We build underwater inspection vehicles to order, about 30 a year, each for one customer: a harbour authority, a dam operator or a diving contractor. They now ask for a vehicle that can also do light work: clear a rope, place a marker or recover a small object. We need a tethered inspection ROV with a five-function electric arm.

Two people lift it from a van and launch it from a small boat or a quay. It is hoisted on one line, gets dragged by its tether and often lands on the corner that carries the sonar. It works in the sea, in current, and is serviced with hand tools in the customer's own workshop. The surface unit and tether exist already and can't change. The pilot needs a forward camera, lamps, an imaging sonar and height above the bottom.

| Need | Target or limit |
|---|---|
| Volume | 30 a year |
| Depth | 300 m of sea water, IP68 |
| Size, arm folded, with tether fitting | 1,050 × 850 × 600 mm at most |
| Mass in air | 50 kg at most |
| Arm payload | 2 kg, weighed in water |
| Reach ahead of the vehicle's fixed front | 500 mm at least |
| Jaw | opens 120 mm; 80 N at the tips; holds bars of 10 to 30 mm |
| Current to hold against | 1.0 m/s ahead, 0.5 m/s abeam |
| Supply | 375 V DC, 1,950 W, Ethernet, 9 mm tether |
| Hoisting snatch | 1,700 N |
| Pull on the tether | 1,000 N |
| Landing on the sonar's corner | 900 N upward |
| Camera view | 60° below level to 60° above |
| Sonar to be carried | 90 wide, 95 deep, 118 mm high; 1.4 kg |

**Design reasoning**

**What the brief fixes**

At 300 m the water presses with 1,025 × 9.81 × 300 = 3.0 MPa. The front of the vehicle is about 0.26 m². With a drag coefficient of 1, a 1 m/s current pushes with 0.5 × 1,025 × 0.26 = 133 N, before the tether's drag. The arm must hold 20 N at full stretch.

**1. An open frame of polypropylene**

Side plates and decks are 12 mm PP sheet, joined by M6 screws and barrel nuts. PP floats, doesn't corrode and needs no moulds. A welded aluminium frame would be stiffer, but would need more foam to carry it and a new jig for each customer's change. The upper float is closed-cell foam.

**2. Six thrusters, two of them at 60°**

Two stern thrusters alone give about 14 kgf, or 137 N, which leaves almost nothing for the tether. So the bow pair stands at 60° to the keel and helps both ways. At an estimated 7 kgf each:

- ahead: 2 × 7 + 2 × 7 × cos 60° = 21 kgf
- sideways: 2 × 7 × sin 60° = 12 kgf

Their jets leave by the side windows, ahead of the stern thrusters. Two lift thrusters, 10° off vertical, sit abreast under wells through the float. One forward and one aft would also hold pitch, but the forward well would land on the electronics bottle. So no thruster controls pitch, which stays open.

Each motor drives its propeller directly. The shaft has a mechanical face seal, because a lip seal doesn't bear 30 bar at 3,000 rpm. The arm's joints turn at 60°/s at most, so pressure-type lip seals serve there.

**3. Round housings for the pressure**

The bottle is a 6061 tube, 130 mm outside with a 4 mm wall. Hoop stress is 3.0 × 130 / 8 = 49 MPa. Buckling leaves a margin too: even an endless tube holds 2 × 69,000 / 0.91 × (4/126)³ = 4.9 MPa, and the thick ends help this short one. The camera turns inside a clear acrylic tube, so its housing needs only fixed O-rings.

**4. Power within 1,950 W**

Three 600 W converters feed one 36 V bus. Four thrusters at 8 A, two at 5 A, the arm at 4.5 A and the instruments come to about 48 A. The controller holds the sum there: 48 × 36 = 1,728 W. The converters lie on a heat bed that three screws draw against the tube's wall.

**5. One joint design, used three times**

The payload hangs 572 mm from the shoulder: 2 × 9.81 × 0.572 = 11 N m. The outstretched arm adds about 9 N m in air, by estimated masses, and less in water. A 0.28 N m motor through a 120:1 strain wave reducer at 70% gives over 23 N m. A planetary train of that ratio would be longer and leave no hollow centre for the wiring. The motor brake holds 0.3 × 120 = 36 N m without current.

Slew and elbow need less torque, but share the parts. The output hub runs in a crossed roller bearing, which takes the overhang in 8 mm of length.

The wrist is a geared motor of 8 N m. Its load could turn it back through the 100:1 gears when the current is off, so the motor has a spring-applied brake, which holds 0.1 × 100 = 10 N m and takes 7 mm more of the forearm. Two lugs stop it at 161.5° each way, so the jaw's lead can't wind up.

**6. A jaw that grips by pulling**

A lead screw draws a pushrod with 1,800 N. Each finger gets 900 N on an effective lever of 9 mm, so the tips, 81 mm from the pivot, press with 100 N. The screw locks itself. Fingers swinging almost 50° open about 146 mm at the tips; a toothed V holds bars.

**7. Balancing an arm on one bow corner**

A bow float helps to carry the arm's weight in water. Five stainless bars, 5.7 kg together, lie stacked aft, mostly to port of the keel, against it. Flooded hollows in the float's after part trim the stern down; vents at their ceiling let the air out.

**8. Hoisting, dragging and landing**

- The lift point's feet lie under the upper deck, so the pull presses them against it. Two beams, 85 mm deep at the middle, take the load out to the side plates.
- The tether is anchored on a 20 mm stern member. A 1,000 N pull bends it to about 12 MPa. The grip is rated 150 kgf, as one of 100 kgf, or 981 N, would fall 2% short.
- A fender wheel beside the sonar takes the landing. The guard's port wall works on edge and is bolted to the side plate.

**Making 30 sets a year**

- PP frame pieces: routed, with edge holes drilled in jigs; the band round the upper deck is bent hot. Foam is routed too.
- Round housings, plugs and shafts: turned. Wet aluminium is anodised, painted or polished, with anodes on the main assemblies.
- Thruster saddles, propellers and sonar guard: PA12 sintered from powder; 90 propellers of each hand don't call for a mould. Blade edges are round, 1.2 mm thick, so that the powder forms them.
- Nozzles: 180 a year, moulded in PP-GF30, then bored to fit the pod.
- Turret, cone link, elbow housing and forearm: investment-cast A356, since their branching and tapering shapes would waste much bar; seats are machined.
- Lift point and camera bracket: laser-cut and bent. The tray is laser-cut and stays flat.
- Bought: motors, reducers, bearings, brakes, encoders, seals, converters, camera, sonar, altimeter, connectors, anodes and fasteners.

**Cables**

Fourteen wet-mate connectors, a depth sensor and a vacuum test plug fill the bottle's two caps. Each thruster has its driver in its nose. One bus lead runs through the hollow arm joints to the arm's drivers.

**Assembly and service**

1. Fit ballast, sonar guard, arm post and arm to the lower deck, then the bow float.
2. Add the middle deck with its bottle and bow thrusters.
3. Close the starboard side, the cross members and the port side; each side brings two thrusters and a lamp.
4. Fit the upper deck with lift point, camera and navigation pod, then band and float. Trim in a tank.

Within the arm, each link is wired while both its ends are open; covers go on last. To reach the bottle, float and upper deck come off. A stern thruster comes out once its four clamp screws are undone and its lead is unplugged at the bottle.

**Check against the brief**

| Target | Verdict |
|---|---|
| 30 a year | Met: one mould and four sets of casting patterns; the rest needs only jigs and a bending form |
| 300 m, IP68 | To be tested: every housing in a pressure tank |
| Size | Met: about 915 × 744 × 501 mm |
| 50 kg | Met by estimate: the pieces add up to about 44 kg; to be weighed |
| 2 kg payload | To be tested: the shoulder needs about 20 of its 23 N m |
| Reach | Met: about 570 mm ahead of the fender wheel |
| Jaw | Opening met, 146 mm; 100 N and the hold on bars to be tested |
| Current | To be tested: 21 kgf ahead, 12 kgf abeam by estimate. Ahead, 206 − 133 = 73 N is left for the tether, whose drag must still be worked out; abeam, 118 N stands against about 0.5 × 1,025 × 0.46 × 0.5² = 59 N |
| Supply | To be tested: needs 89% from tether and converters together, or the controller's 48 A must come down; the Ethernet modem is to be tried with the existing surface unit |
| Hoisting, 1,700 N | To be tested: about 15 MPa estimated in the fore beam |
| Tether, 1,000 N | To be tested: the grip is rated 150 × 9.81 = 1,472 N; its hold on the 9 mm tether needs a pull test |
| Landing, 900 N | To be tested: about 19 MPa estimated in the guard |
| Camera | Met: 90° each way, though straight down it sees the vehicle's own bow |
| Sonar | Met: its bay is 98 × 124 mm, with 104 mm of depth before the bow float; the altimeter beside it looks down for the height above the bottom |

Two weaknesses remain. With 2 kg at full reach the bow dips more than 30° (2 kg × 0.93 m against 44 kg × 0.066 m), as no thruster holds pitch. The buyer must be asked whether carrying loads close in will do; if not, the lift thrusters must move to one forward and one aft, and the electronics bottle must make way for the forward well. On the hoist the vehicle hangs about 13° bow down even from the foremost eye, because the float's slot limits how far forward that eye can go; slot and lift spine must be lengthened toward the bow before release.

design.py (build123d, millimetres) builds the pieces and their assembly, and ends with product, the parts list, where each made piece names the folder of its shop programs. Its other words: bodies: what moves as one, the first standing still; joins: how the copies of a body hold; joints: a tree, each at 0 in the pose drawn; stops: copies that meet at the end of a range; loops: pins that close a linkage; couples: gears, screws, belts and cables; cables: drawn only; order: each copy with the way it comes from, and how far; show: about six seconds of the product at work; yearly: how many are made in a year; spec: the ratings, loads, sizes and flows of such a product; drives: what moves each axis; tools: tool points with their payload; balances: it walks, flies, swims or balances. Part 1 of 5:

FILE: design.py
"""Tethered six-thruster inspection ROV with a five-function electric arm. x to port, y aft, z up."""

import math
from collections import defaultdict
from functools import cache

from build123d import *


# ---- Frame
PLATE = 12  # black PP sheet
SIDE_X = 217  # inner face of the side plates
BOW_Y, STERN_Y = -290, 300
LOWER_Z, MIDDLE_Z, UPPER_Z = 28, 214, 378  # undersides of the decks
FLOAT_Z = UPPER_Z + PLATE
MIDDLE_END = -110
BAY_X, BAY_Y = -112, -155  # the bay in the lower deck in which the forearm stows
BOW_MEMBER_Z, BOW_MEMBER_H = 252, 24
STERN_MEMBER_Y, STERN_MEMBER_Z, STERN_MEMBER_H = 276, 205, 90
TETHER_X, TETHER_SLOT = -150, 12
LEAD_AT, CLIP_PEG = (204, -305), (5, 8)  # the altimeter's lead, clipped to the middle deck
POST_X, POST_W, POST_Z, TOE_SCREW = 39, 22, (92, 345), (-4, 102)
ARM_POST_W, THICK_PLATE = 80, 20
ARM_POST_BOLTS, ARM_POST_HEAD = (-27, 27), (-72, -27, 27)  # through the lower and the middle deck
BARREL_D, BARREL_IN, EDGE_HOLE = 10, 18, 28  # barrel nuts: size, distance from the edge, depth of the bolt's hole
LOWER_BOLTS, MIDDLE_BOLTS, UPPER_BOLTS, STERN_BOLTS = (-125, 80, 265), (-272, -128), (-240, -72, 72, 250), (-28, 28)
CORNER_BOLTS = (-262, -195)  # hold the lower deck's port corner, which carries the sonar
BEAM_Y, BEAM_H, BEAM_BOLTS, BEAM_CABLE_X = 72, 85, (-190, -52, 52, 190), 20  # under the lift point
BAND_T, BAND_H, BAND_R, BAND_SCREWS, BAND_SCREW_Z = 8, 40, 10, (-200, 0, 200), 364
BALLAST, BALLAST_AT, BALLAST_PITCH, BALLAST_LAYERS = (240, 50, 12), (72, 263), 160, 5  # to port of the keel, against the arm
BOW_FLOAT_T, BOW_FLOAT_BOLTS, BOW_FLOAT_REBATE = 78, [(0, -160), (190, -218)], (75, -234, 12)  # rebate: from x, to y, depth
BOW_FLOAT_NOTCH = (180, -238)  # round the sonar guard's cheek and port bolts
BOW_FLOAT_END, INTAKE_Z = -50, 75  # it is cut down to a shelf this far ahead of a bow propeller
BOW_FLOAT_CORNER = (-100, -232)  # beside the stowed hand, behind the arm's bolts
SPINE_T, SPINE_W, SPINE_FOOT, SPINE_EYE_Z = 4, 76, 52, 462
SPINE_EYES = (-24, 0, 24)  # with the arm fitted the shackle takes the foremost
SPINE_BOLTS = [(x, y) for x in (-36, 36) for y in (-24, 24)]

# ---- Float
FLOAT_W, FLOAT_BOW, FLOAT_STERN = 480, -300, 310
FLOAT_LOW, FLOAT_HIGH, FLOAT_LIP = 65, 86, 28  # fore deck, after deck, upright lip at the bow
BOW_SLOPE, SIDE_SLOPE, SIDE_DROP, STERN_SLOPE = 38, 24, 21, 20
STEP_Y = (22, 40)
FLOAT_BLEND, FLOAT_EDGE = 10, 5
NOTCH_W, NOTCH_Y = 160, -240
WELL_D, WELL_X, WELL_CANT = 106, 165, 10  # x at the fore deck
LIFT_SLOT = (42, -42, 100)
FLOAT_BOLTS = [(-105, -222), (105, -222), (-155, 222), (155, 222)]
SLEEVE_D, SLEEVE_WALL, SLEEVE_L = 12, 2.5, 48
FLOOD_X, FLOOD_Y, FLOOD_H, FLOOD_WALL, FLOOD_VENT, HEAD_ROOM = 214, (120, 290), 58, 17, 26, (16, 4.5)  # hollows in the underside
VENT_D, VENT_Z, VENT_L, SIDE_VENTS, STERN_VENTS = 12, 53, 30, (132, 188, 251), (62, 202)  # air holes at the hollows' ceiling, one in each corner

# ---- Thrusters
POD_D, POD_BORE, POD_Z = 52, 46, (44, 150)  # z from the propeller's plane toward the nose
TAIL_BORE = 47  # wider than the stator, which passes the tail cone's sealing land without touching it
PROP_D, PROP_HUB, PROP_HUB_L, PROP_PITCH, BLADES = 100, 26, 24, 95, 3
BLADE_EDGE = 0.6  # radius of the leading and the trailing edge, so that the powder forms them
NOZZLE_BORE, NOZZLE_D, NOZZLE_Z, NOZZLE_THROAT, STRUTS = 103, 120, (-22, 30), 12, 4
STRUT_T = (4.8, 3.4)  # at the propeller's plane and at the hub's end
THRUSTER_STACK, THRUSTER_STACK_Z = 32, 61
TAIL_Z, TAIL_BEARING_Z, NOSE_BEARING_Z, NOSE_L = 14, 38, 99, 16
DRIVE_PIN_Z, PROP_SHAFT, SEAL_FACE_Z, SEAL_SEAT, WAVE_H = 9.5, 9.5, 26, (22, 6), 1.2  # shaft and seat of a 3/8 inch face seal
SPOT_FACE, ANODE_H, BUTTON_H = (11, 0.8), 13, 11  # the flat under a sealing screw or a button anode on a round wall
SADDLE_Z, SADDLE_D, SADDLE_L, SADDLE_TAPER, SADDLE_GAP = NOSE_BEARING_Z + 4, 58, 56, (54.4, 6), 0.5  # a split sleeve in the lee of the nozzle's hub
FIN, FIN_BOLTS, ANODE_NOTCH = (78, 14), [(y, z) for y in (-33.5, 33.5) for z in (-17, 17)], 23  # the sleeve's ears: span, thickness
FIN_BOSS, FIN_PILOT = (10, 13.5), 3.4  # the saddle's bosses and their holes, for thread-forming screws of 4
PYLON, PYLON_ROOT, PYLON_FOOT, FOOT_BOLT = (52, 14), 22, (70, 28), 16  # chord and thickness, edge-on to the flow
BOW_THRUSTER, BOW_ANGLE = (182, -165, 152), 60  # the jet leaves by the side window, ahead of the stern thruster
STERN_THRUSTER = (312, 135, 142)
LIFT_THRUSTER_Z = 343

# ---- Electronics bottle, camera, lamps, navigation pod, sonar
BOTTLE_AT, BOTTLE_D, BOTTLE_WALL, BOTTLE_L, BOTTLE_SEAT = (0, -190, 298), 130, 4, 260, 123
BOTTLE_RIM, BOTTLE_RIM_L, BOTTLE_RAMP = 135, 18, 8  # the thick ends take the caps' screws
BOTTLE_MOUTH, BOTTLE_LEAD = 124.8, 2.5  # a lead-in of 20 degrees, wider than the free O-rings
BOTTLE_CAP_T, BOTTLE_SPIGOT, BOTTLE_PCD, PORT_PCD, PORTS = 14, 20, 129.5, 84, 8
BOTTLE_SADDLE_X, BOTTLE_SADDLE_W, BOTTLE_SADDLE_T, BOTTLE_BOLT, BOTTLE_FOOT_BOLT, EAR_H = 45, 174, 25, 79, 50, 14
BULKHEAD_THREAD, BULKHEAD_PITCH = 11.11, 1.27  # 7/16-20 UNF
BED, BED_R, BED_POSTS = (196, 62, 12), BOTTLE_D / 2 - BOTTLE_WALL, [(x, y) for x in (-34, 34) for y in (-20, 20)]  # carries the converters' heat to the tube
SHORT_POST, STANDOFF, LONG_POST, STUD = 6, 12, 30, 6  # hexagon standoffs M3
BED_Z = BED[2] - BED_R
TRAY_T, TRAY_W, TRAY_L, TRAY_Z = 3, 98, 220, BED_Z + LONG_POST
EARTH_SCREW, TRAY_EARTH = (0, -27), (-94, 14)
CONVERTER, CONVERTER_X = (57.9, 61, 12.7), (-68, 0, 68)  # half bricks
CONVERTER_HOLES = [(x, y) for x in (-24.13, 24.13) for y in (-25.4, 25.4)]
FUSE, FUSE_AT, FUSE_HOLES = (50, 14, 15), (-67, 38), (-10, 10)
CONTROL_BOARD, SUPPLY_TERMINALS = (220, 90), [(-7, -36), (7, -36)]
CONTROL_HOLES = [(x, y) for x in (-104, -26, 26, 104) for y in (-40, 40)]
CONTROL_PLUGS = [(104, 27), (104, 11), (104, -9), (104, -27), (88, -33), (88, -11), (88, 11), (88, 33)]  # by port, at each end: a finger reaches them from the tube's mouth
CONTROL_PORTS = {-1: ("tether", "depth", "camera", "starboard lamp", "arm", "starboard bow", "starboard stern", "starboard lift"),
                 1: ("navigation", None, "altimeter", "port lamp", "sonar", "port bow", "port stern", "port lift")}
DRIVER_PLUGS = {"bus": (-5.8, -11.2), "motor": (6.9, -11.2), "sensors": (0, 16)}
HEAT_PAD, HEAT_PAD_R, HEAT_PAD_ANGLE = (6, 9, 7), 17.2, 62  # two soft pads lead a driver's heat into the nose cap or arm base; the angle is from the board's flat
MODEM, MODEM_PLUG, MODEM_HOLES = (80, 56, 16), (0, 36), [(-36, 0), (36, 0)]
BOARD_T, DRIVER_D, DRIVER_FLAT, DRIVER_PCD, PLUG_H = 1.6, 42, 17, 35, 18  # a mated plug stands PLUG_H over its board
BUSH_D = 8  # cable bushes
CAMERA_AT, CAMERA_D, CAMERA_BORE, CAMERA_TUBE, CAMERA_CAP = (0, -283, 416), 72, 60, 96, 22
CAMERA_SCREW, CAMERA_PORT_X, CAMERA_SHEET = 24, 56.4, 3
PORT_FLAT = 35  # from the axis to the flat on which the penetrator seals; a socket has room on it
CAMERA_BOLTS = [(-45, -222), (45, -222)]
SERVO_X, SERVO_HOLES, LENS_X, CAMERA_HOLES = -22, (-19.2, 8.6), 16, (-11, 11)
VIEW_NOTCH = (46, 22)  # in the bracket's web, for looking straight down: width, end behind the axis
LAMP, LAMP_POCKET, LAMP_PITCH, LAMP_PADS, LAMP_AT = (30, 62, 26), (18, 46, 10), 26, 4.2, (202, -290, 315)
LAMP_SCREWS, LAMP_MOUNT, LAMP_BOARD_SCREW, WINDOW_T, BEZEL_T = [(x, y) for x in (-10.5, 10.5) for y in (-26.5, 26.5)], (15, 17), 19, 8, 2
NAV_Y, NAV_D, NAV_BORE, NAV_H, NAV_BASE, NAV_BOLT = 250, 66, 60, 98, 12, 23
GUARD_AT, GUARD, GUARD_WALL, GUARD_DIVIDER = (147, -400, 40), (158, 85, 138), 7, 29
GUARD_RECESS, GUARD_PANEL = 2, (128, 65, 16, 1)  # the arched mask lies back in its frame; the sunk panel on top: length, width, corner, depth
GUARD_BOLTS = [(x, y) for x in (-55, 45) for y in (126, 150)]
CHEEK_T, CHEEK_L, CHEEK_JOG, NUT_TRAP, GUARD_TIES = 10, 30, 6.5, 3, [(BOW_Y + 15, z) for z in (128, 154)]  # the guard's port wall runs aft and is bolted to the side plate
SONAR, SONAR_X, SONAR_SCREWS = (90, 95, 118), -23, (30, 70)
ALTIMETER, ALTIMETER_Z, ALTIMETER_SCREWS = (38, 95, 70), 55, (30, 68)
BEAM_AT, TRANSDUCER_D, BEAM_HOLE = (52, 60), 24, 32  # the altimeter looks down through the guard's floor
WHEEL_D, WHEEL_T, WHEEL_AT = 130, 14, (20, 28)
AXLE_L, AXLE_BOSS = 35, (28, 25)  # the axle's shoulder; its boss inside the guard: size, length
AXLE_IN = AXLE_L - WHEEL_T - 2.4

# ---- Arm
SLEW_AT = (-62, -365, 222)  # face of the slew hub
SHOULDER_OUT, SHOULDER_UP, UPPER_ARM = 70, 74, 200
HANG, DROOP = 15, 5  # upper arm ahead of plumb, forearm below level
JOINT_D, JOINT_BORE, JOINT_START, JOINT_END, JOINT_MID, SLEW_END = 66, 60, 6.6, 68, 36, 106  # z from the hub's face
HUB_D, HUB_PILOT, HUB_PCD, HUB_SCREWS, CUP_SCREWS, LINK_FLOOR = 32, 2.5, 19, 6, 8, 4
ROLLER, ROLLER_Z, ROLLER_LIP, HUB_SEAL = (25, 41, 8), 5.5, 3.8, (38, 3)
GLAND_FACE, GLAND_NIP, GLAND_STEP, SEAL_GAP = 1, 0.2, 1, 0.15  # the gland stops short of the housing; the O-ring's step; play of the seal's back-up wall
CLAMP_RING, CLAMP_D, CLAMP_PITCH, CLAMP_ROOM, SPANNER_HOLES = 2.3, 33, 0.5, 0.2, (29, 2)  # ring nut M25 x 0.5; room to the flexspline; circle and size of its holes
SPLINE_Z, SPLINE_W, SPLINE_PCD = 23.5, 5, 54
MOTOR_D, MOTOR_GAP_D, ROTOR_BORE, JOINT_STACK, JOINT_STACK_Z, WINDING = 46, 31, 14, 11, 35.3, 3.5
FRONT_BEARING_Z, REAR_BEARING_Z, SHIELD_Z, BRAKE_Z, BRAKE_L, BRAKE_PCD = 29.8, 46.8, 50, 53, 9, 27.5
ROTOR_END, ROTOR_FLAT = 59, 5.5
GUIDE_D, GUIDE_Z = 8, (10, 64)
WINDING_ROOM, CARRIER_BOSS, CARRIER_WEB, CABLE_SLOT = 43.6, 26, 31, (25, 10, 3)  # slot: root, width, corner
RING_STEP = 1.15  # depth for an O-ring of 1.5 between two faces
PRESS, PIN_PRESS, SEAT = 0.01, 0.02, 0.02  # interference of bearing seats and of dowel holes; play of a ring that slides or is bonded
SPIGOT, RING_IN, SCREW_IN, SLIP = 9, 7, 3, 0.05  # a cover's plug: its length, O-ring and screws from the shoulder, play
LONG_SPIGOT, LONG_RING_IN, LONG_SCREW_IN = 15, 10.5, 5.5  # the same for a plug that carries the arm
KEY, KEY_IN, KEY_NOTCH, KEY_ANGLE = (4, 8), 3, 5.5, 60  # its dowel, which lies in a notch of the rim
RELIEF, RAMP = 0.8, 1.1  # a plug's bore is wider as far as its screw holes go, and squeezes the O-ring on a 20 degree ramp behind them
RIM_BREAK = 0.4  # chamfer round the castings' rims
CAP_D, CAP_T, CAP_BORE, CAP_PCD = 48, 2.5, 28, 39.5
LID_D, LID_BORE, LID_T = 59, 50, 3
TURRET_D, TURRET_H, NECK_W = 52, 38, 30
EAR_T, EAR_FLANK, CONE_Z, RIM_Z, RIM_D = 14, 22.5, (34.5, 84), 99, 68  # the ear's flanks leave its round so many degrees under the axis
ELBOW_BOSS, ELBOW_NECK, ELBOW_BORE, ELBOW_UP_D, ELBOW_FRONT_D, ELBOW_POCKET = 44, 50, 48, 55, 57, 44
ARM_TUBE_D, ARM_TUBE_BORE, ARM_TUBE_FLOOR, ARM_SLEEVE_D, ARM_SLEEVE_L = 62, 43, 148, 67, 67
BARREL_OD, BARREL_Z, BARREL_FACE, FOREARM_OFFSET = 58, (-31, 30), 31, -6
BARREL_HUB_D, BARREL_CAP_D = 54, CAP_D + 1
BARREL_CORE, BARREL_FLOOR, FOREARM_CORE = 48, 5, 38
COLLAR_R, COLLAR_FLAT, COLLAR_H, COLLAR_EDGE, COLLAR_Z, TIE_Z = 62, 50, 70, 3, 200, 27
BASE_T, BASE_PCD, BRACKET = 14, 48, (112, 64, 10, 70)  # bracket: reach, drop, wall, width
BRACKET_BOLTS, BRACKET_ANODE = [(x, z) for x in (-11, 11) for z in (-24, -50)], 44
FOREARM_D, WRIST_D, WRIST_BORE, WRIST_MOTOR, WRIST_JOIN, WRIST_END = 46, 50, 40, 107, 122, 165  # along the forearm
WRIST_BEARING_Z, WRIST_ROLLER, WRIST_ROLLER_Z, GLAND_Z, GLAND_PCD = 136, (20, 36, 8), 148, 161, 43
WRIST_PCD, JAW_PCD, WRIST_PILOT, WRIST_PORT_Z, WRIST_SEAL, WRIST_SWING = 24, 23, (18, 1.5), 130, (23, 32, 4), 161.5
WRIST_NOTCH, PILOT_NOTCH, LEAD_WAY = (5, 2.5), (15, 4.5), (7, 2.6)  # for the jaw's lead: width, depth; radius, depth; radius, size
WRIST_SHAFT, SHAFT_KEY, SHAFT_KEY_Z, KEYWAY = (10, 45), (3, 25), 31.5, (1.8, 1.4)  # key DIN 6885 A 3 x 3 x 25; its depths in shaft and hub
SPINDLE_Z, SPINDLE_FLANGE, WRIST_NUT = 125.5, 2.5, (26, 4, 1)  # lock nut M20: flats, height, pitch
LUG_BORE, LUG_ROOT, LUG_ANGLE, SCALLOP_D = 45, 1.6, 180 - WRIST_SWING, 6  # the wrist's two stop lugs; room for the gland's screws
HAND_D, HAND_BORE, HAND_Z, HAND_WEB = 42, 36, (170, 259.5), (233, 237)
PALM_D, PALM_FLOOR, PALM_END, PALM_SLOT, PALM_FLATS = 48, 268, 299, 12.4, 26
ROD_D, JAW_STROKE, JAW_LINK, FINGER_T, FINGER_L = 14, 10.5, 14, 12, 88
ROD_TIP, TONGUE, TONGUE_L, ROD_RING, ROD_ROOM = 4.5, 5.6, 7, 254.5, (8.5, 11)  # tip and tongue from the cross pin
NUT_Z, NUT_D, NUT_L, NUT_FLANGE = HAND_WEB[1] + 1, 12, 12, 2  # 1 off the web when the tips meet, so that they press
NUT_PITCH, NUT_RELIEF, NUT_NOSE, NUT_FLATS, ROD_THREAD = 0.5, 1.5, 1.5, 15, 9.3  # the nut is screwed into the pushrod, M12 x 0.5, with threadlocker
NUT_THREAD = (NUT_Z + NUT_FLANGE + NUT_RELIEF, NUT_Z + NUT_L - NUT_NOSE)
VEE, VEE_TEETH, FLUTE_D = (62, 10, 5.5), (0.29, 0.56, 0.83), 2.5  # seat for rods of 10 to 30: place, half width, depth; flutes along its flanks
PALM_ANODE = 287
PIVOT, LEVER, LINK_ROOM = (291, 17), (-5.25, -11.35), 7.6
CROSS_PIN = PIVOT[0] + LEVER[0] - math.sqrt(JAW_LINK**2 - (PIVOT[1] + LEVER[1]) ** 2)

PITCH = {2: 0.4, 3: 0.5, 4: 0.7, 5: 0.8, 6: 1, 8: 1.25, 10: 1}  # M10 x 1 for penetrators
CLEAR = {2: 2.4, 3: 3.4, 4: 4.5, 5: 5.5, 6: 6.6, 8: 9}
UP, DOWN = (Align.CENTER, Align.CENTER, Align.MIN), (Align.CENTER, Align.CENTER, Align.MAX)
FLIP = Rot(180, 0, 0)


def sin(angle):
    return math.sin(math.radians(angle))


def cos(angle):
    return math.cos(math.radians(angle))


def at(origin, z=(0, 0, 1), x=None):
    """A place by its origin and the way its z axis points."""
    return Plane(origin, x_dir=x, z_dir=z).location


def circle_of(pcd, z, count, start=0):
    """Places on a bolt circle."""
    return [Rot(0, 0, start + k * 360 / count) * Pos(pcd / 2, 0, z) for k in range(count)]


def round_about(d, z, count=4, start=45):
    """Places on a cylinder, looking outward."""
    return [place * Rot(0, 90, 0) for place in circle_of(d, z, count, start)]


def flipped(places):
    return [place * FLIP for place in places]


def outline(*corners, plane=Plane.XY):
    """A closed sketch through corners (x, y) or (x, y, radius)."""
    with BuildSketch(plane) as sketch:
        with BuildLine():
            Polyline(*[c[:2] for c in corners], close=True)
        make_face()
        for x, y, radius in (c for c in corners if len(c) == 3):
            fillet(sketch.vertices().sort_by_distance((x, y, 0))[0], radius)
    return sketch.sketch


def section(*corners, edge=0.4):
    """Half section of a turned piece through corners (diameter, z). Square outside corners are broken by edge;
    a third number gives a corner its own chamfer, or a radius if it is negative."""
    points = [Vector(c[0] / 2, c[1]) for c in corners]
    turning = sum(a.cross(b).Z for a, b in zip(points, points[1:] + points[:1]))
    out = []
    for k, (corner, here) in enumerate(zip(corners, points)):
        back, on = points[k - 1] - here, points[(k + 1) % len(points)] - here
        square = abs(back.normalized().dot(on.normalized())) < 0.01 and on.cross(back).Z * turning > 0
        size = corner[2] if len(corner) == 3 else edge * (square and here.X > 0 and min(back.length, on.length) > 2.4 * edge)
        if size > 0:
            out += [tuple(here + way.normalized() * size)[:2] for way in (back, on)]
        else:
            out.append((here.X, here.Y, -size) if size else (here.X, here.Y))
    return outline(*out, plane=Plane.XZ)


def groove(bore, z, way=1, cord=1.5):
    """Corners of an O-ring groove on a spigot that enters bore: the cord is squeezed by a fifth."""
    half, root = way * cord * 2 / 3, bore - 1.6 * cord
    return [(bore - SLIP, z - half, 0), (root, z - half), (root, z + half), (bore - SLIP, z + half, 0)]


def mouth(bore, z, way=1, long=False):
    """Corners of a plug's bore from the O-ring's seat to the rim at z; the bore lies toward -z if way is 1."""
    seat = (LONG_RING_IN if long else RING_IN) - 1
    return [(bore, z - way * seat), (bore + RELIEF, z - way * (seat - RAMP)), (bore + RELIEF, z, 0.4)]


def spigot(bore, z, way=1, long=False):
    """Corners of a plug from its tip to its shoulder at z; the tip points to -z if way is 1."""
    length, ring_in = (LONG_SPIGOT, LONG_RING_IN) if long else (SPIGOT, RING_IN)
    ramp = [(d - SLIP, height + way * 0.2) for d, height in mouth(bore, z, way, long)[:2]]
    return [(bore - SLIP, z - way * length, 0.3), *groove(bore, z - way * ring_in, way), *ramp, (bore + RELIEF - SLIP, z)]


def drilled(d, depth):
    Cylinder(d / 2, depth, align=DOWN, mode=Mode.SUBTRACT)


def tapped(m, depth):
    """A blind thread, with its core hole two pitches deeper."""
    drilled(m, depth)
    drilled(round(m - PITCH[m], 2), depth + 2 * PITCH[m])


def reamed(d, depth):
    drilled(d, depth)
    drilled(round(d - 0.2, 1), depth + 0.6)


def countersunk(m, depth):
    drilled(CLEAR[m], depth)
    Cone(CLEAR[m] / 2, 1.12 * m, 1.12 * m - CLEAR[m] / 2, align=DOWN, mode=Mode.SUBTRACT)


def bored(d, depth, lead=0.5):
    """A seat with its lead-in."""
    drilled(d, depth)
    Cone(d / 2, d / 2 + lead, lead, align=DOWN, mode=Mode.SUBTRACT)


def plug_bore(bore, depth, long=False):
    """Cuts a plug's bore with its wider mouth."""
    with BuildPart(mode=Mode.PRIVATE) as room:
        revolve(section((0, -depth), (bore, -depth), *mouth(bore, 0, 1, long)[:2], (bore + RELIEF, -0.4), (bore + RELIEF + 0.8, 0), (0, 0), edge=0), Axis.Z)
    add(room.part, mode=Mode.SUBTRACT)


def break_rims(*rims):
    """Chamfers the outer edge of each round face (place, diameter)."""
    chamfer([edge for place, d in rims for edge in edges().filter_by(GeomType.CIRCLE)
             if abs(2 * edge.radius - d) < 0.01 and (edge.arc_center - place.position).length < 0.01], RIM_BREAK)


def link_screws(rim, d, count=6):
    """Places of the M4 screws round a plug that carries the arm; the plug enters along -z of rim."""
    return [rim * place for place in round_about(d, -LONG_SCREW_IN, count, 90)]


def key_place(rim, d):
    return rim * round_about(d, -KEY_IN, 1, KEY_ANGLE)[0]


def link_rim(rim, outside, count=6):
    """Cuts the screw holes and the dowel's notch into a link's rim."""
    with Locations(*link_screws(rim, outside, count)):
        drilled(4.2, 4.5)
    with Locations(key_place(rim, outside) * Pos(KEY_NOTCH / 2 - KEY_IN, 0, 0)):
        Box(KEY_NOTCH, KEY[0] + SEAT, 4.5, align=DOWN, mode=Mode.SUBTRACT)


def link_plug(rim, outside, screw=8, count=6):
    """Cuts the blind threads and the dowel's seat into the plug that enters that rim."""
    with Locations(*link_screws(rim, outside, count)):
        tapped(4, screw + 1.1)
    with Locations(key_place(rim, outside)):
        reamed(KEY[0] - PIN_PRESS, KEY[1])


def ring(bore, outside, z0, z1, edge=0.4):
    with BuildPart() as part:
        revolve(section((bore, z0), (outside, z0), (outside, z1), (bore, z1), edge=edge), Axis.Z)
    return part.part


# ---- Where the units stand
def side_reach(place):
    """How far the saddle of that thruster reaches to the side plate."""
    centre, way = (place * Pos(0, 0, SADDLE_Z)).position, Plane(place).x_dir
    face = SIDE_X + PLATE * (abs(centre.X) > SIDE_X)
    return (math.copysign(face, centre.X) - centre.X) / way.X


def foot_bolts(reach, lean=0):
    """Places of the two bolts in a saddle's foot, one behind the other in the flow."""
    return [Pos(reach, 0, 0) * Rot(0, 90 + lean, 0) * Pos(s * FOOT_BOLT, 0, 0) for s in (-1, 1)]


def feet(place, reach, lean=0):
    return [(place * Pos(0, 0, SADDLE_Z) * bolt).position for bolt in foot_bolts(reach, lean)]


def well_x(z):
    return WELL_X - (FLOAT_Z + FLOAT_LOW - z) * sin(WELL_CANT) / cos(WELL_CANT)


SIDES = {"starboard": -1, "port": 1}
BOW_PLACES = {s: at((s * BOW_THRUSTER[0], *BOW_THRUSTER[1:]), (-s * sin(BOW_ANGLE), -cos(BOW_ANGLE), 0), (0, 0, 1)) for s in (-1, 1)}
STERN_PLACES = {s: at((s * STERN_THRUSTER[0], *STERN_THRUSTER[1:]), (0, -1, 0), (-s, 0, 0)) for s in (-1, 1)}
LIFT_PLACES = {s: at((s * well_x(LIFT_THRUSTER_Z), 0, LIFT_THRUSTER_Z), (-s * sin(WELL_CANT), 0, -cos(WELL_CANT)), (s * cos(WELL_CANT), 0, -sin(WELL_CANT))) for s in (-1, 1)}
BOW_REACH = MIDDLE_Z - BOW_THRUSTER[2]
STERN_REACH, LIFT_REACH = side_reach(STERN_PLACES[1]), side_reach(LIFT_PLACES[1])
BOW_FEET = feet(BOW_PLACES[-1], BOW_REACH) + feet(BOW_PLACES[1], BOW_REACH)
STERN_FEET, LIFT_FEET = feet(STERN_PLACES[1], STERN_REACH), feet(LIFT_PLACES[1], LIFT_REACH, WELL_CANT)
BOTTLE_FEET = [(s * BOTTLE_SADDLE_X, BOTTLE_AT[1] + y) for s in (-1, 1) for y in (-BOTTLE_FOOT_BOLT, BOTTLE_FOOT_BOLT)]
ARM_POST_Y = BOW_Y + THICK_PLATE / 2
BRACKET_Z = SLEW_AT[2] - SLEW_END - BASE_T
BALLAST_BOLTS = [(BALLAST_AT[0] + s * BALLAST_PITCH / 2, BALLAST_AT[1]) for s in (-1, 1)]
GUARD_FEET = [(GUARD_AT[0] + x, GUARD_AT[1] + y) for x, y in GUARD_BOLTS]
DECK_EDGE_BOLTS = [(s * (SIDE_X + PLATE / 2), y) for s in (-1, 1) for y in UPPER_BOLTS]
DECK_BEAM_BOLTS = [(x, s * BEAM_Y) for s in (-1, 1) for x in BEAM_BOLTS]
DECK_BOLTS = SPINE_BOLTS + CAMERA_BOLTS + DECK_EDGE_BOLTS + DECK_BEAM_BOLTS

SHOULDER_SEAT = at((JOINT_MID, -SHOULDER_OUT, SHOULDER_UP), (-1, 0, 0), (0, 1, -1))  # in the turret
TURRET = Pos(*SLEW_AT)
SLEW = TURRET * at((0, 0, 0), (0, 0, -1), (0, 1, 0))
SHOULDER = TURRET * SHOULDER_SEAT
UPPER = TURRET * Pos(0, -SHOULDER_OUT, SHOULDER_UP) * Rot(-HANG, 0, 0)
ELBOW = UPPER * at((-JOINT_MID, 0, -UPPER_ARM), (1, 0, 0), (0, 0, 1))
FOREARM = Pos((ELBOW * Pos(0, 0, -BARREL_FACE)).position) * Rot(-DROOP, 0, 0)
WRIST = FOREARM * at((FOREARM_OFFSET, 0, 0), (0, 1, 0), (1, 0, 0))


# ---- Frame
def barrel_holes(edges, thickness=PLATE):
    """For each (x, y, outward way) on a plate's edge: the bolt's hole, and the cross hole of its barrel nut."""
    with Locations(*[at((x, y, thickness / 2), (*way, 0)) for x, y, way in edges]):
        drilled(CLEAR[6], EDGE_HOLE)
    with Locations(*[(x - way[0] * BARREL_IN, y - way[1] * BARREL_IN, thickness) for x, y, way in edges]):
        drilled(BARREL_D, thickness)


def both_edges(ys):
    return [(s * SIDE_X, y, (s, 0)) for s in (-1, 1) for y in ys]


LOWER_EDGES = both_edges(LOWER_BOLTS) + [(SIDE_X, y, (1, 0)) for y in CORNER_BOLTS]


def through(points, d, thickness=PLATE):
    with Locations(*[(x, y, thickness) for x, y in points]):
        drilled(d, thickness)


def windows(*boxes, radius=20, depth=PLATE):
    """Openings (x0, x1, y0, y1) up from the underside."""
    for x0, x1, y0, y1 in boxes:
        extrude(outline((x0, y0, radius), (x1, y0, radius), (x1, y1, radius), (x0, y1, radius)), depth, dir=(0, 0, 1), mode=Mode.SUBTRACT)


def make_side_plate():
    """x runs aft, y up."""
    band_z = FLOAT_Z - BAND_H - 2
    with BuildPart() as plate:
        extrude(outline((BOW_Y, 0, 16), (STERN_Y, 0, 30), (STERN_Y, band_z - 12, 8), (STERN_Y - 12, band_z, 8), (STERN_Y - 12, UPPER_Z), (BOW_Y + 12, UPPER_Z),
                        (BOW_Y + 12, band_z, 8), (BOW_Y, band_z - 12, 8)), PLATE)
        windows((-260, -20, 52, 204), (90, 258, 52, 230), (-260, -42, 236, 342), (42, 258, 264, 342))
        barrel_holes([(y, UPPER_Z, (0, 1)) for y in UPPER_BOLTS])
        through([(y, LOWER_Z + PLATE / 2) for y in LOWER_BOLTS + CORNER_BOLTS] + [(y, MIDDLE_Z + PLATE / 2) for y in MIDDLE_BOLTS], CLEAR[6])
        through([(ARM_POST_Y, BOW_MEMBER_Z)] + [(STERN_MEMBER_Y, STERN_MEMBER_Z + z) for z in STERN_BOLTS], CLEAR[6])
        through([(p.Y, p.Z) for p in STERN_FEET + LIFT_FEET] + GUARD_TIES, CLEAR[6])
        through([(LAMP_AT[1] + LAMP_MOUNT[1], LAMP_AT[2] + s * LAMP_MOUNT[0]) for s in (-1, 1)], CLEAR[4])
        through([(y, BAND_SCREW_Z) for y in BAND_SCREWS], 6)  # M6
    return plate.part


def make_lower_deck():
    with BuildPart() as deck:
        extrude(outline((BAY_X, BOW_Y, 6), (SIDE_X, BOW_Y), (SIDE_X, STERN_Y - 12), (-SIDE_X, STERN_Y - 12), (-SIDE_X, BAY_Y), (BAY_X, BAY_Y, 20)), PLATE)
        windows((-178, -15, -110, 50), (15, 178, -215, 50), (-128, 128, 80, 228))
        barrel_holes(LOWER_EDGES)
        through([(SLEW_AT[0] + x, ARM_POST_Y) for x in ARM_POST_BOLTS] + GUARD_FEET + BALLAST_BOLTS, CLEAR[6])
        through(BOW_FLOAT_BOLTS, 6)  # M6
    return deck.part


def make_middle_deck():
    with BuildPart() as deck:
        extrude(outline((-SIDE_X, BOW_Y), (SIDE_X, BOW_Y), (SIDE_X, MIDDLE_END), (-SIDE_X, MIDDLE_END)), PLATE)
        windows((-200, -150, -264, -226), (150, 200, -264, -226), (-25, 25, -255, -135), radius=10)  # cable ways
        barrel_holes([*both_edges(MIDDLE_BOLTS), (POST_X, BOW_Y, (0, -1))])
        through([(SLEW_AT[0] + x, ARM_POST_Y) for x in ARM_POST_HEAD] + [(p.X, p.Y) for p in BOW_FEET] + BOTTLE_FEET, CLEAR[6])
        with Locations(at((LEAD_AT[0], BOW_Y, PLATE / 2), (0, -1, 0))):
            drilled(CLIP_PEG[0], CLIP_PEG[1] + 2)
    return deck.part


def make_upper_deck():
    w, n = SIDE_X + PLATE, NOTCH_W / 2
    with BuildPart() as deck:
        extrude(outline((-w, BOW_Y, 12), (-n, BOW_Y), (-n, NOTCH_Y, 8), (n, NOTCH_Y, 8), (n, BOW_Y), (w, BOW_Y, 12), (w, STERN_Y, 12), (-w, STERN_Y, 12)), PLATE)
        windows((-190, -30, -195, -92), (30, 190, -195, -92), (-190, -30, 92, 195), (30, 190, 92, 195))
        through([(s * well_x(UPPER_Z + PLATE / 2), 0) for s in (-1, 1)], WELL_D + 6)
        windows((-7, 7, -SPINE_W / 2 - 8, SPINE_W / 2 + 8), radius=6)
        through(FLOAT_BOLTS, 6)  # M6
        through([(0, NAV_Y)], 24)
        through([(s * NAV_BOLT, NAV_Y) for s in (-1, 1)], CLEAR[5])
        through(DECK_BOLTS, CLEAR[6])
    return deck.part


BEAM_EDGES = [(x, 0, (0, 1)) for x in BEAM_BOLTS]


def make_lift_beam():
    """Stands on edge under the upper deck and takes the lift point's pull out to the side plates; y = 0 is its upper edge."""
    w = SIDE_X - 1
    with BuildPart() as beam:
        extrude(outline((-w, 0), (-w, -32), (-70, -BEAM_H, 40), (70, -BEAM_H, 40), (w, -32), (w, 0)), PLATE, dir=(0, 0, 1))
        barrel_holes(BEAM_EDGES)
        through([(s * BEAM_CABLE_X, -BEAM_H / 2) for s in (-1, 1)], 22)  # a cable plug passes
    return beam.part


def make_bow_member():
    with BuildPart() as member:
        Box(2 * SIDE_X, BOW_MEMBER_H, THICK_PLATE, align=UP)
        barrel_holes(both_edges([0]), THICK_PLATE)
        through([(POST_X, 0)], 6, THICK_PLATE)  # M6
    return member.part


def make_stern_member():
    with BuildPart() as member:
        Box(2 * SIDE_X, STERN_MEMBER_H, THICK_PLATE, align=UP)
        windows((-50, 170, -22, 22), depth=THICK_PLATE)
        barrel_holes(both_edges(STERN_BOLTS), THICK_PLATE)
        through([(TETHER_X, 0)], 20.5, THICK_PLATE)
        windows((TETHER_X, 0, -TETHER_SLOT / 2, TETHER_SLOT / 2), radius=1, depth=THICK_PLATE)  # the tether's plug and nut pass the window, and its cable slides in here
    return member.part


def make_bow_post():
    """Fender strip on the bow, with a toe; x across, y up."""
    w, (low, high) = POST_W / 2, POST_Z
    with BuildPart() as post:
        extrude(outline((-w - 8, low, 4), (w + 2, low, 4), (w + 2, low + 20, 6), (w, low + 30, 20), (w, high, 6), (-w, high, 6), (-w, low + 28, 6), (-w - 8, low + 20, 4)), PLATE)
        through([(0, BOW_MEMBER_Z), (0, MIDDLE_Z + PLATE / 2)], CLEAR[6])
        through([TOE_SCREW], 6)  # M6: a fixing point for a probe
    return post.part


ARM_POST_EDGES = [(x, MIDDLE_Z, (0, 1)) for x in ARM_POST_HEAD] + [(x, LOWER_Z + PLATE, (0, -1)) for x in ARM_POST_BOLTS]


def make_arm_post():
    low, w, knee = LOWER_Z + PLATE, ARM_POST_W / 2, ARM_POST_HEAD[0] - 13
    with BuildPart() as post:
        extrude(outline((-w, low), (w, low), (w, MIDDLE_Z), (knee, MIDDLE_Z), (knee, MIDDLE_Z - 32, 10), (-w, MIDDLE_Z - 60, 10)), THICK_PLATE)
        barrel_holes(ARM_POST_EDGES, THICK_PLATE)
        through([(x, BRACKET_Z + z) for x, z in BRACKET_BOLTS], CLEAR[8], THICK_PLATE)
    return post.part


def make_band():
    """One strip bent round the upper deck, open at the camera; z = 0 is its lower edge."""
    w, r, t = SIDE_X + PLATE, BAND_R, BAND_T
    with BuildPart() as band:
        extrude(outline((-w - t, BOW_Y - t, r + t), (w + t, BOW_Y - t, r + t), (w + t, STERN_Y + t, r + t), (-w - t, STERN_Y + t, r + t)), BAND_H)
        extrude(outline((-w, BOW_Y, r), (w, BOW_Y, r), (w, STERN_Y, r), (-w, STERN_Y, r)), BAND_H, mode=Mode.SUBTRACT)
        with Locations((0, BOW_Y, 0)):
            Box(NOTCH_W, 4 * t, BAND_H, align=UP, mode=Mode.SUBTRACT)
        with Locations(*[at((s * (w + t), y, BAND_SCREW_Z - FLOAT_Z + BAND_H), (s, 0, 0)) for s in (-1, 1) for y in BAND_SCREWS]):
            drilled(7, t)
    return band.part


def float_block(height, bow, stern):
    """A deck of the float with its bevelled sides; bow and stern are corners (y, z) of its side view."""
    w = FLOAT_W / 2
    with BuildPart() as block:
        extrude(outline((-w, 0), (w, 0), (w, height - SIDE_DROP), (w - SIDE_SLOPE, height), (SIDE_SLOPE - w, height), (-w, height - SIDE_DROP), plane=Plane.XZ), FLOAT_STERN, both=True)
        extrude(outline(*bow, *stern, plane=Plane.YZ), w, both=True, mode=Mode.INTERSECT)
    return block.part


@cache
def float_skin():
    """Two bevelled decks with blended edges, notched for the camera and the navigation pod; z = 0 is the underside."""
    n, pod = NOTCH_W / 2, NAV_D / 2 + 4
    foot = 2 * STEP_Y[0] - STEP_Y[1]
    notches = [outline((-n, FLOAT_BOW - 5), (-n, NOTCH_Y, 12), (n, NOTCH_Y, 12), (n, FLOAT_BOW - 5)),
               outline((pod, FLOAT_STERN + 5), (pod, NAV_Y - pod, pod - 2), (-pod, NAV_Y - pod, pod - 2), (-pod, FLOAT_STERN + 5))]
    with BuildPart() as foam:
        add(float_block(FLOAT_LOW, [(FLOAT_BOW + BOW_SLOPE, FLOAT_LOW), (FLOAT_BOW, FLOAT_LIP), (FLOAT_BOW, 0)], [(STEP_Y[1], 0), (STEP_Y[1], FLOAT_LOW)]))
        add(float_block(FLOAT_HIGH, [(STEP_Y[1], FLOAT_HIGH), (foot, 2 * FLOAT_LOW - FLOAT_HIGH), (foot, 0)],
                        [(FLOAT_STERN, 0), (FLOAT_STERN, FLOAT_HIGH - SIDE_DROP - 4), (FLOAT_STERN - STERN_SLOPE, FLOAT_HIGH)]))
        fillet(foam.edges().filter_by(lambda e: e.center().Z > 0.1), FLOAT_BLEND)
        for notch in notches:
            extrude(notch, FLOAT_HIGH + 1, dir=(0, 0, 1), mode=Mode.SUBTRACT)
            fillet(foam.edges(Select.NEW).filter_by(lambda e: e.center().Z > 0.1 and e.bounding_box().size.Z < FLOAT_LOW - 1), FLOAT_EDGE)
    return foam.part


def flood_rooms():
    """Boxes (x0, x1, y0, y1) that hollow the after deck between its bolts and the pod's notch. Water fills them, which
    trims the stern down against the arm; the air leaves through the first into the lift slot, and by the vents whichever way it leans."""
    (y0, y1), (bolt_x, bolt_y), pod = FLOOD_Y, FLOAT_BOLTS[-1], NAV_D / 2 + FLOOD_WALL
    lobes = [(pod, bolt_x - FLOOD_WALL, y0, y1), (pod, FLOOD_X, bolt_y + FLOOD_WALL, y1)]
    return [(-FLOOD_VENT / 2, FLOOD_VENT / 2, LIFT_SLOT[2] - 15, y0 + 20), (-FLOOD_X, FLOOD_X, y0, NAV_Y - pod), *lobes, *((-b, -a, c, d) for a, b, c, d in lobes)]


VENTS = [at((s * FLOAT_W / 2, y, VENT_Z), (s, 0, 0)) for s in (-1, 1) for y in SIDE_VENTS] + [at((s * x, FLOAT_STERN, VENT_Z), (0, 1, 0)) for s in (-1, 1) for x in STERN_VENTS]


def make_float():
    """Rigid closed-cell PVC foam under a yellow coat."""
    slot, front, back = LIFT_SLOT
    with BuildPart() as foam:
        add(float_skin())
        extrude(outline((-slot / 2, front, 12), (slot / 2, front, 12), (slot / 2, back, 12), (-slot / 2, back, 12)), FLOAT_HIGH, mode=Mode.SUBTRACT)
        with Locations(*[at((s * WELL_X, 0, FLOAT_LOW), (s * sin(WELL_CANT), 0, cos(WELL_CANT))) for s in (-1, 1)]):
            Cylinder(WELL_D / 2, 3 * FLOAT_HIGH, mode=Mode.SUBTRACT)
        through(FLOAT_BOLTS, SLEEVE_D + 0.2, FLOAT_HIGH)
        windows(*flood_rooms(), radius=12, depth=FLOOD_H)
        with Locations(*VENTS):
            drilled(VENT_D, VENT_L)
            with Locations((0, 0, -VENT_L)):
                Cone(0, VENT_D / 2, 0.3 * VENT_D, align=DOWN, mode=Mode.SUBTRACT)  # the drill's point
        through(DECK_BOLTS, *HEAD_ROOM)  # over the deck's screws
    return foam.part


def intake_room(side):
    """Corners of the shelf under a bow thruster's intake and nozzle."""
    return [tuple((BOW_PLACES[side] * Pos(0, y, z)).position)[:2] for y, z in ((-190, INTAKE_Z), (190, INTAKE_Z), (190, -110), (-190, -110))]


def make_bow_float():
    """Foam on the lower deck that carries the arm's weight in water. It keeps clear of the bow thrusters' intakes and of the arm's bolts."""
    w, bow, (x, y, deep) = SIDE_X - 3, BOW_Y + 2, BOW_FLOAT_REBATE
    notch = [(BOW_FLOAT_NOTCH[0], bow, 6), (*BOW_FLOAT_NOTCH, 10), (w, BOW_FLOAT_NOTCH[1], 6)]
    with BuildPart() as foam:
        extrude(outline((5, bow, 6), *notch, (w, BOW_FLOAT_END, 6), (BOW_FLOAT_CORNER[0], BOW_FLOAT_END, 6), (*BOW_FLOAT_CORNER, 10), (5, BOW_FLOAT_CORNER[1], 12)), BOW_FLOAT_T, dir=(0, 0, 1))
        for side in SIDES.values():
            extrude(outline(*intake_room(side), plane=Plane.XY.offset(SLEEVE_L)), BOW_FLOAT_T, dir=(0, 0, 1), mode=Mode.SUBTRACT)
        windows((x, w + 12, bow - 12, y), radius=10, depth=deep)  # over the sonar guard's foot
        through(BOW_FLOAT_BOLTS + [foot for foot in GUARD_FEET if foot[0] < BOW_FLOAT_NOTCH[0]], SLEEVE_D + 0.2, BOW_FLOAT_T)
    return foam.part


def make_float_sleeve():
    return ring(SLEEVE_D - 2 * SLEEVE_WALL, SLEEVE_D, 0, SLEEVE_L)


def make_lift_spine():
    """Half of the lift point: two stand back to back, their feet under the upper deck. z = 0 is the deck's underside."""
    t, eye = SPINE_T, SPINE_EYE_Z - UPPER_Z
    with BuildPart() as spine:
        extrude(outline((0, -t, 2 * t), (SPINE_FOOT, -t), (SPINE_FOOT, 0), (t, 0, t), (t, eye + 15), (0, eye + 15), plane=Plane.XZ), SPINE_W / 2, both=True)
        extrude(outline((-SPINE_W / 2, -t), (SPINE_W / 2, -t), (SPINE_W / 2, eye + 15, 12), (-SPINE_W / 2, eye + 15, 12), plane=Plane.YZ), SPINE_FOOT, dir=(1, 0, 0), mode=Mode.INTERSECT)
        with Locations(*[at((t, y, eye), (1, 0, 0)) for y in SPINE_EYES]):
            drilled(13, t)  # 10 mm shackle pin
        with Locations(*[(x, y, 0) for x, y in SPINE_BOLTS if x > 0]):
            drilled(CLEAR[6], t)
    return spine.part


def make_ballast_bar():
    with BuildPart() as bar:
        Box(*BALLAST, align=UP)
        through([(s * BALLAST_PITCH / 2, 0) for s in (-1, 1)], CLEAR[6], BALLAST[2])
    return bar.part


def sleeve_half(side):
    """Half of the sleeve that grips a pod along z, toward +x or -x. The pod's anode stands in its notch, and so keys the pod."""
    z, (tip, taper) = SADDLE_L / 2, SADDLE_TAPER
    with BuildPart() as half:
        revolve(section((0, -z), (tip, -z), (SADDLE_D, taper - z), (SADDLE_D, z - taper), (tip, z), (0, z), edge=0), Axis.Z)
        with BuildSketch(Plane.XZ):
            SlotOverall(SADDLE_L - 1, FIN[1], rotation=90)
        extrude(amount=FIN[0] / 2, both=True)
        with Locations(at((0, -FIN[0] / 2, 0), (0, -1, 0))):
            drilled(ANODE_NOTCH, FIN[0] / 2)
        with Locations(*[at((0, y, z), (-side, 0, 0)) for y, z in FIN_BOLTS]):
            if side > 0:
                Cylinder(FIN_BOSS[0] / 2, FIN_BOSS[1], align=DOWN)
            drilled(FIN_PILOT if side > 0 else CLEAR[4], FIN_BOSS[1])
        Cylinder(POD_D / 2, SADDLE_L, mode=Mode.SUBTRACT)
        split(bisect_by=Plane((side * SADDLE_GAP, 0, 0), z_dir=(side, 0, 0)))
    return half.part


def barrel_seat(bolt):
    """Place of the barrel nut for a bolt in a saddle's foot."""
    return bolt * at((0, PLATE / 2, -BARREL_IN), (0, 1, 0), (0, 0, 1))


def saddle(reach, lean=0):
    """Half a sleeve on a streamlined pylon, its foot toward +x and leaning by lean."""
    bolts, proud = foot_bolts(reach, lean), (PYLON_FOOT[1] - PLATE) / 2
    with BuildPart() as mount:
        for x, turn, (chord, thick) in ((PYLON_ROOT, 0, PYLON), (reach, lean, PYLON_FOOT)):
            with BuildSketch(Plane(Pos(x, 0, 0) * Rot(0, 90 + turn, 0))):
                Ellipse(chord / 2, thick / 2)
        loft(ruled=True)
        Cylinder(POD_D / 2 + SADDLE_GAP, 2 * SADDLE_L, mode=Mode.SUBTRACT)
        add(sleeve_half(1))
        with Locations(*bolts):
            drilled(CLEAR[6], EDGE_HOLE)
        with Locations(*[barrel_seat(bolt) * Pos(0, 0, proud) for bolt in bolts]):
            drilled(BARREL_D + 0.2, PLATE + proud)
    return mount.part


def make_bow_saddle():
    return saddle(BOW_REACH)


def make_stern_saddle():
    return saddle(STERN_REACH)


def make_lift_saddle():
    return saddle(LIFT_REACH, WELL_CANT)


def make_pod_clamp():
    return sleeve_half(-1)


def make_bottle_saddle():
    """Seat for the bottle along z, its foot toward +x."""
    reach, w, waist = BOTTLE_AT[2] - MIDDLE_Z - PLATE, BOTTLE_SADDLE_W / 2, BOTTLE_FOOT_BOLT + 12
    taper = 24 + w - waist
    with BuildPart() as block:
        extrude(outline((SADDLE_GAP, -w), (24, -w, 10), (taper, -waist, 10), (reach, -waist), (reach, waist), (taper, waist, 10), (24, w, 10), (SADDLE_GAP, w)), BOTTLE_SADDLE_T / 2, both=True)
        Cylinder(BOTTLE_D / 2, BOTTLE_SADDLE_T, mode=Mode.SUBTRACT)
        with Locations(*[at((SADDLE_GAP, s * BOTTLE_BOLT, 0), (-1, 0, 0)) for s in (-1, 1)]):
            tapped(5, 17)
        with Locations(*[at((reach, s * BOTTLE_FOOT_BOLT, 0), (1, 0, 0)) for s in (-1, 1)]):
            tapped(6, 15)
    return block.part


def make_bottle_clamp():
    with BuildPart() as cap:
        with BuildSketch() as shape:
            Circle(BOTTLE_D / 2 + 7)
            Rectangle(2 * EAR_H, BOTTLE_SADDLE_W)
            fillet(shape.vertices().filter_by(lambda v: abs(v.X + EAR_H) < 0.01 and abs(v.Y) < BOTTLE_SADDLE_W / 2 - 1), 3.5)
            split(bisect_by=Plane.YZ.offset(-SADDLE_GAP), keep=Keep.BOTTOM)
            Circle(BOTTLE_D / 2, mode=Mode.SUBTRACT)
        extrude(amount=BOTTLE_SADDLE_T / 2, both=True)
        with Locations(*[at((-EAR_H, s * BOTTLE_BOLT, 0), (-1, 0, 0)) for s in (-1, 1)]):
            drilled(CLEAR[5], EAR_H)
    return cap.part


CHEEK_NUTS = [at(Vector(SIDE_X - CHEEK_T, y, z) - GUARD_AT, (-1, 0, 0), (0, 1, 0)) for y, z in GUARD_TIES]

def make_sonar_guard():
    """Origin at the middle of its lower front edge. The wheel's load goes through the port wall, on edge, into the side plate."""
    (w, depth, h), t = GUARD, GUARD_WALL
    front, plate, edge = Plane.XZ, SIDE_X - GUARD_AT[0], BOW_Y - GUARD_AT[1]
    cheek, jog, axle = plate - CHEEK_T, edge - CHEEK_JOG, at((w / 2, *WHEEL_AT), (1, 0, 0))
    left, right = SONAR_X - SONAR[0] / 2 + 2, SONAR_X + SONAR[0] / 2 - 2
    rim = outline((-w / 2, 0, 10), (w / 2, 0, 10), (w / 2, h, 12), (-w / 2, h, 12), plane=front)
    with BuildPart() as guard:
        extrude(rim, depth, dir=(0, 1, 0))
        fillet(guard.faces().sort_by(Axis.Y)[0].edges(), 3)
        for start, length in ((0, GUARD_RECESS), (5, depth)):
            extrude(outline((t - w / 2, t, 3), (GUARD_DIVIDER - 3, t, 3), (GUARD_DIVIDER - 3, h - t, 5), (t - w / 2, h - t, 5), plane=front.offset(-start)), length, dir=(0, 1, 0), mode=Mode.SUBTRACT)
        with BuildSketch(Plane((0, depth / 2, h))):
            RectangleRounded(*GUARD_PANEL[:3])
        extrude(amount=-GUARD_PANEL[3], mode=Mode.SUBTRACT)
        extrude(outline((left, t + 8, 3), (right, t + 8, 3), (right, h - t - 3, 40), (left, h - t - 3, 40), plane=front), 5, dir=(0, 1, 0), mode=Mode.SUBTRACT)
        extrude(outline((GUARD_DIVIDER + 3, t, 3), (w / 2 - t, t, 3), (w / 2 - t, h - t, 5), (GUARD_DIVIDER + 3, h - t, 5), plane=front), depth, dir=(0, 1, 0), mode=Mode.SUBTRACT)
        extrude(outline((-68, depth), (w / 2 - t, depth), (w / 2 - t, jog), (plate, jog), (plate, 162, 10), (-68, 162, 10)), t, dir=(0, 0, 1))  # foot on the lower deck
        extrude(outline((w / 2 - t, depth), (w / 2, depth), (w / 2, edge), (plate, edge), (plate, edge + CHEEK_L), (cheek, edge + CHEEK_L, 3), (cheek, jog, 3), (w / 2 - t, jog)), h - 12, dir=(0, 0, 1))
        extrude(rim, 162, dir=(0, 1, 0), mode=Mode.INTERSECT)
        through(GUARD_BOLTS + [(SONAR_X, y) for y in SONAR_SCREWS], CLEAR[6], t)
        through([BEAM_AT], BEAM_HOLE, t)
        with Locations(*[at((w / 2, y, ALTIMETER_Z + 52), (1, 0, 0)) for y in ALTIMETER_SCREWS]):
            drilled(CLEAR[5], t)
        with Locations(*CHEEK_NUTS):
            drilled(CLEAR[6], CHEEK_T)
        with BuildSketch(*map(Plane, CHEEK_NUTS)):
            RegularPolygon(LOCK_NUT[6][0] / 2 + 0.1, 6, major_radius=False, rotation=90)
        extrude(amount=-NUT_TRAP, mode=Mode.SUBTRACT)
        with Locations(axle):
            Cylinder(AXLE_BOSS[0] / 2, AXLE_BOSS[1], align=DOWN)
            drilled(10.1, AXLE_IN)
            drilled(8.4, AXLE_BOSS[1])
    return guard.part


def make_fender_wheel():
    with BuildPart() as wheel:
        revolve(section((10.2, 0), (24, 0), (30, 2), (WHEEL_D, 2, -4), (WHEEL_D, 2 + WHEEL_T, -4), (10.2, 2 + WHEEL_T)), Axis.Z)
    return wheel.part


# ---- Thruster: z runs from the propeller's plane to the nose
POD_BUSH = Pos(0, 17.5, NOSE_BEARING_Z + 8)
POD_ANODE = at((0, -POD_D / 2, SADDLE_Z), (0, -1, 0))


def make_thruster_pod():
    (z0, z1), seat = POD_Z, THRUSTER_STACK_Z + THRUSTER_STACK
    with BuildPart() as pod:
        revolve(section(*mouth(TAIL_BORE, z0, -1), (POD_D, z0), (POD_D, z1), *mouth(POD_BORE, z1)[::-1], (POD_BORE, NOSE_BEARING_Z + 8), (18, NOSE_BEARING_Z + 8), (18, NOSE_BEARING_Z + 6), (22 + SEAT, NOSE_BEARING_Z + 6),
                        (22 + SEAT, NOSE_BEARING_Z), (WINDING_ROOM, NOSE_BEARING_Z), (WINDING_ROOM, seat), (MOTOR_D + SLIP, seat), (MOTOR_D + SLIP, THRUSTER_STACK_Z - 1), (TAIL_BORE, THRUSTER_STACK_Z - 3)), Axis.Z)
        with Locations(*round_about(POD_D, z0 + SCREW_IN, 3, 0), *round_about(POD_D, z1 - SCREW_IN, 3, 0)):
            drilled(CLEAR[3], 4)
        with Locations(POD_BUSH):
            drilled(BUSH_D, 8)  # motor leads
        with Locations(POD_ANODE):
            drilled(*SPOT_FACE)
            tapped(4, 7)
    return pod.part


def make_tail_cone():
    """The face seal's seat lies on a wall; behind that the tail bearing slides on its wave washer."""
    z, wall, spring = POD_Z[0], SEAL_FACE_Z + SEAL_SEAT[1], TAIL_BEARING_Z - WAVE_H
    with BuildPart() as tail:
        revolve(section((SEAL_SEAT[0], TAIL_Z, 0.6), (28, TAIL_Z), (POD_D, z - 8, -12), (POD_D, z), *spigot(TAIL_BORE, z, -1)[::-1], (24, z + SPIGOT), (24, TAIL_BEARING_Z + 6), (22 + SEAT, TAIL_BEARING_Z + 6), (22 + SEAT, spring),
                        (11, spring, 0), (11, wall, 0), (SEAL_SEAT[0], wall)), Axis.Z)
        with Locations(*round_about(TAIL_BORE + RELIEF, z + SCREW_IN, 3, 0)):
            tapped(3, 7.2)
    return tail.part


def make_nose_cap():
    with BuildPart() as nose:
        revolve(section((10, -2, 0), (26, -2), (26, -SPIGOT), *spigot(POD_BORE, 0), (POD_D, 0), (POD_D, NOSE_L, -14), (10, NOSE_L, 0), edge=0.4), Axis.Z)  # bore M10 x 1
        with Locations(*round_about(POD_BORE + RELIEF, -SCREW_IN, 3, 0)):
            tapped(3, 6.2)
        with Locations(*flipped(circle_of(DRIVER_PCD, -SPIGOT, 2, 90))):
            tapped(3, STUD + 1)
    return nose.part


def make_thruster_shaft():
    """The tail bearing passes clear over the seal's length on the way to its seat."""
    z = -PROP_HUB_L / 2
    with BuildPart() as shaft:
        revolve(section((0, z - 12), (8, z - 12, 0.8), (8, z + 2), (PROP_SHAFT, z + 2, 0.5), (PROP_SHAFT, TAIL_BEARING_Z - 1), (10 + PRESS, TAIL_BEARING_Z), (10 + PRESS, TAIL_BEARING_Z + 6), (ROTOR_BORE - SLIP, TAIL_BEARING_Z + 6),
                        (ROTOR_BORE - SLIP, NOSE_BEARING_Z), (10 + PRESS, NOSE_BEARING_Z), (10 + PRESS, NOSE_BEARING_Z + 6), (0, NOSE_BEARING_Z + 6)), Axis.Z)  # M8 at the propeller's end
        with Locations(at((5.1, 0, DRIVE_PIN_Z), (1, 0, 0))):
            drilled(3 - PIN_PRESS, 10.2)
    return shaft.part


NOZZLE_SEAM = NOZZLE_Z[1] - 3.5  # the mould parts here, at the throat and under the struts
NOZZLE_HUB_Z, NOZZLE_HUB_D = (POD_Z[0] - 6, POD_Z[0] + 26), POD_D + 7.4
NOZZLE_FOOT = (NOZZLE_HUB_D, NOZZLE_HUB_Z[0])
NOZZLE_SCREWS = round_about(NOZZLE_HUB_D - 0.2, POD_Z[0] + SCREW_IN, 3, 0)


def nozzle_shell():
    """A bell-mouthed duct on four deep struts."""
    (z0, z1), (h0, h1), throat, (foot, tip) = NOZZLE_Z, NOZZLE_HUB_Z, (NOZZLE_BORE, NOZZLE_THROAT), STRUT_T
    with BuildPart() as nozzle:
        revolve(section(throat, (NOZZLE_D - 6, NOZZLE_SEAM), (POD_D + 4, h1 - 2), (POD_D + 4, h0), NOZZLE_FOOT, edge=0), Axis.Z)
        with BuildPart(mode=Mode.INTERSECT):
            for k in range(STRUTS // 2):
                extrude(outline((-foot / 2, 0), (foot / 2, 0), (tip / 2, h1), (-tip / 2, h1), plane=Plane.XZ.rotated((0, 0, 45 + k * 360 / STRUTS))), NOZZLE_D / 2, both=True)
        revolve(section((NOZZLE_BORE + 1, z0, -0.8), (NOZZLE_BORE + 8.4, z0, -0.8), (NOZZLE_BORE + 9.2, NOZZLE_THROAT + 5, -20), (NOZZLE_D, NOZZLE_SEAM), (NOZZLE_D - 0.1, z1, -1.8), (NOZZLE_D - 6.5, z1, -1.2),
                        (NOZZLE_BORE + 0.2, NOZZLE_THROAT + 5, -24), throat, edge=0), Axis.Z)
        revolve(section((POD_D - 1, h0), NOZZLE_FOOT, (NOZZLE_HUB_D - 0.7, h1, -1), (POD_D - 0.4, h1), edge=0), Axis.Z)
    return nozzle.part


def make_nozzle():
    """Its hub is bored after moulding, so that it can't rock on the pod."""
    with BuildPart() as nozzle:
        add(nozzle_shell())
        with Locations((0, 0, NOZZLE_HUB_Z[1])):
            bored(POD_D + 2 * SLIP, NOZZLE_HUB_Z[1] - NOZZLE_HUB_Z[0])
        with Locations(*[place * Pos(0, 0, 0.1) for place in NOZZLE_SCREWS]):
            drilled(CLEAR[3], 4.5)
    return nozzle.part


@cache
def make_left_propeller():
    """Three blades of even pitch; the hub's slot takes the drive pin."""
    stations = [(PROP_HUB / 2 - 2, 20, 4), (24, 30, 3.4), (38, 40, 2.6), (PROP_D / 2 + 2, 44, 1.8)]  # radius, chord, thickness
    with BuildPart() as blade:
        for radius, chord, thick in stations:
            lean, end = math.degrees(math.atan(PROP_PITCH / (2 * math.pi * radius))), chord / 2 - BLADE_EDGE
            with BuildSketch(Plane.YZ.offset(radius).rotated((-lean, 0, 0))):
                with BuildLine():
                    for s in (1, -1):
                        flank = ThreePointArc((s * end, s * BLADE_EDGE), (0, s * thick / 2), (-s * end, s * BLADE_EDGE))
                        TangentArc(flank @ 1, (-s * end, -s * BLADE_EDGE), tangent=flank % 1)
                make_face()
        loft()
        Cylinder(PROP_D / 2, 2 * PROP_HUB_L, mode=Mode.INTERSECT)
    with BuildPart() as prop:
        revolve(section((PROP_SHAFT + 0.3, -PROP_HUB_L / 2), (PROP_HUB, -PROP_HUB_L / 2, 2), (PROP_HUB, PROP_HUB_L / 2), (PROP_SHAFT + 0.3, PROP_HUB_L / 2)), Axis.Z)
        with PolarLocations(0, BLADES):
            add(blade.part)
        with Locations((0, 0, DRIVE_PIN_Z - 1.5)):
            Box(21, 3.2, 5, align=UP, mode=Mode.SUBTRACT)
    return prop.part


def make_right_propeller():
    with BuildPart() as prop:
        add(mirror(make_left_propeller(), Plane.XZ, mode=Mode.PRIVATE))
    return prop.part


# ---- Electronics bottle
BED_SCREWS = [at((0, -BOTTLE_D / 2, x), (0, -1, 0)) for x in CONVERTER_X]  # in the tube: they draw the heat bed to its wall
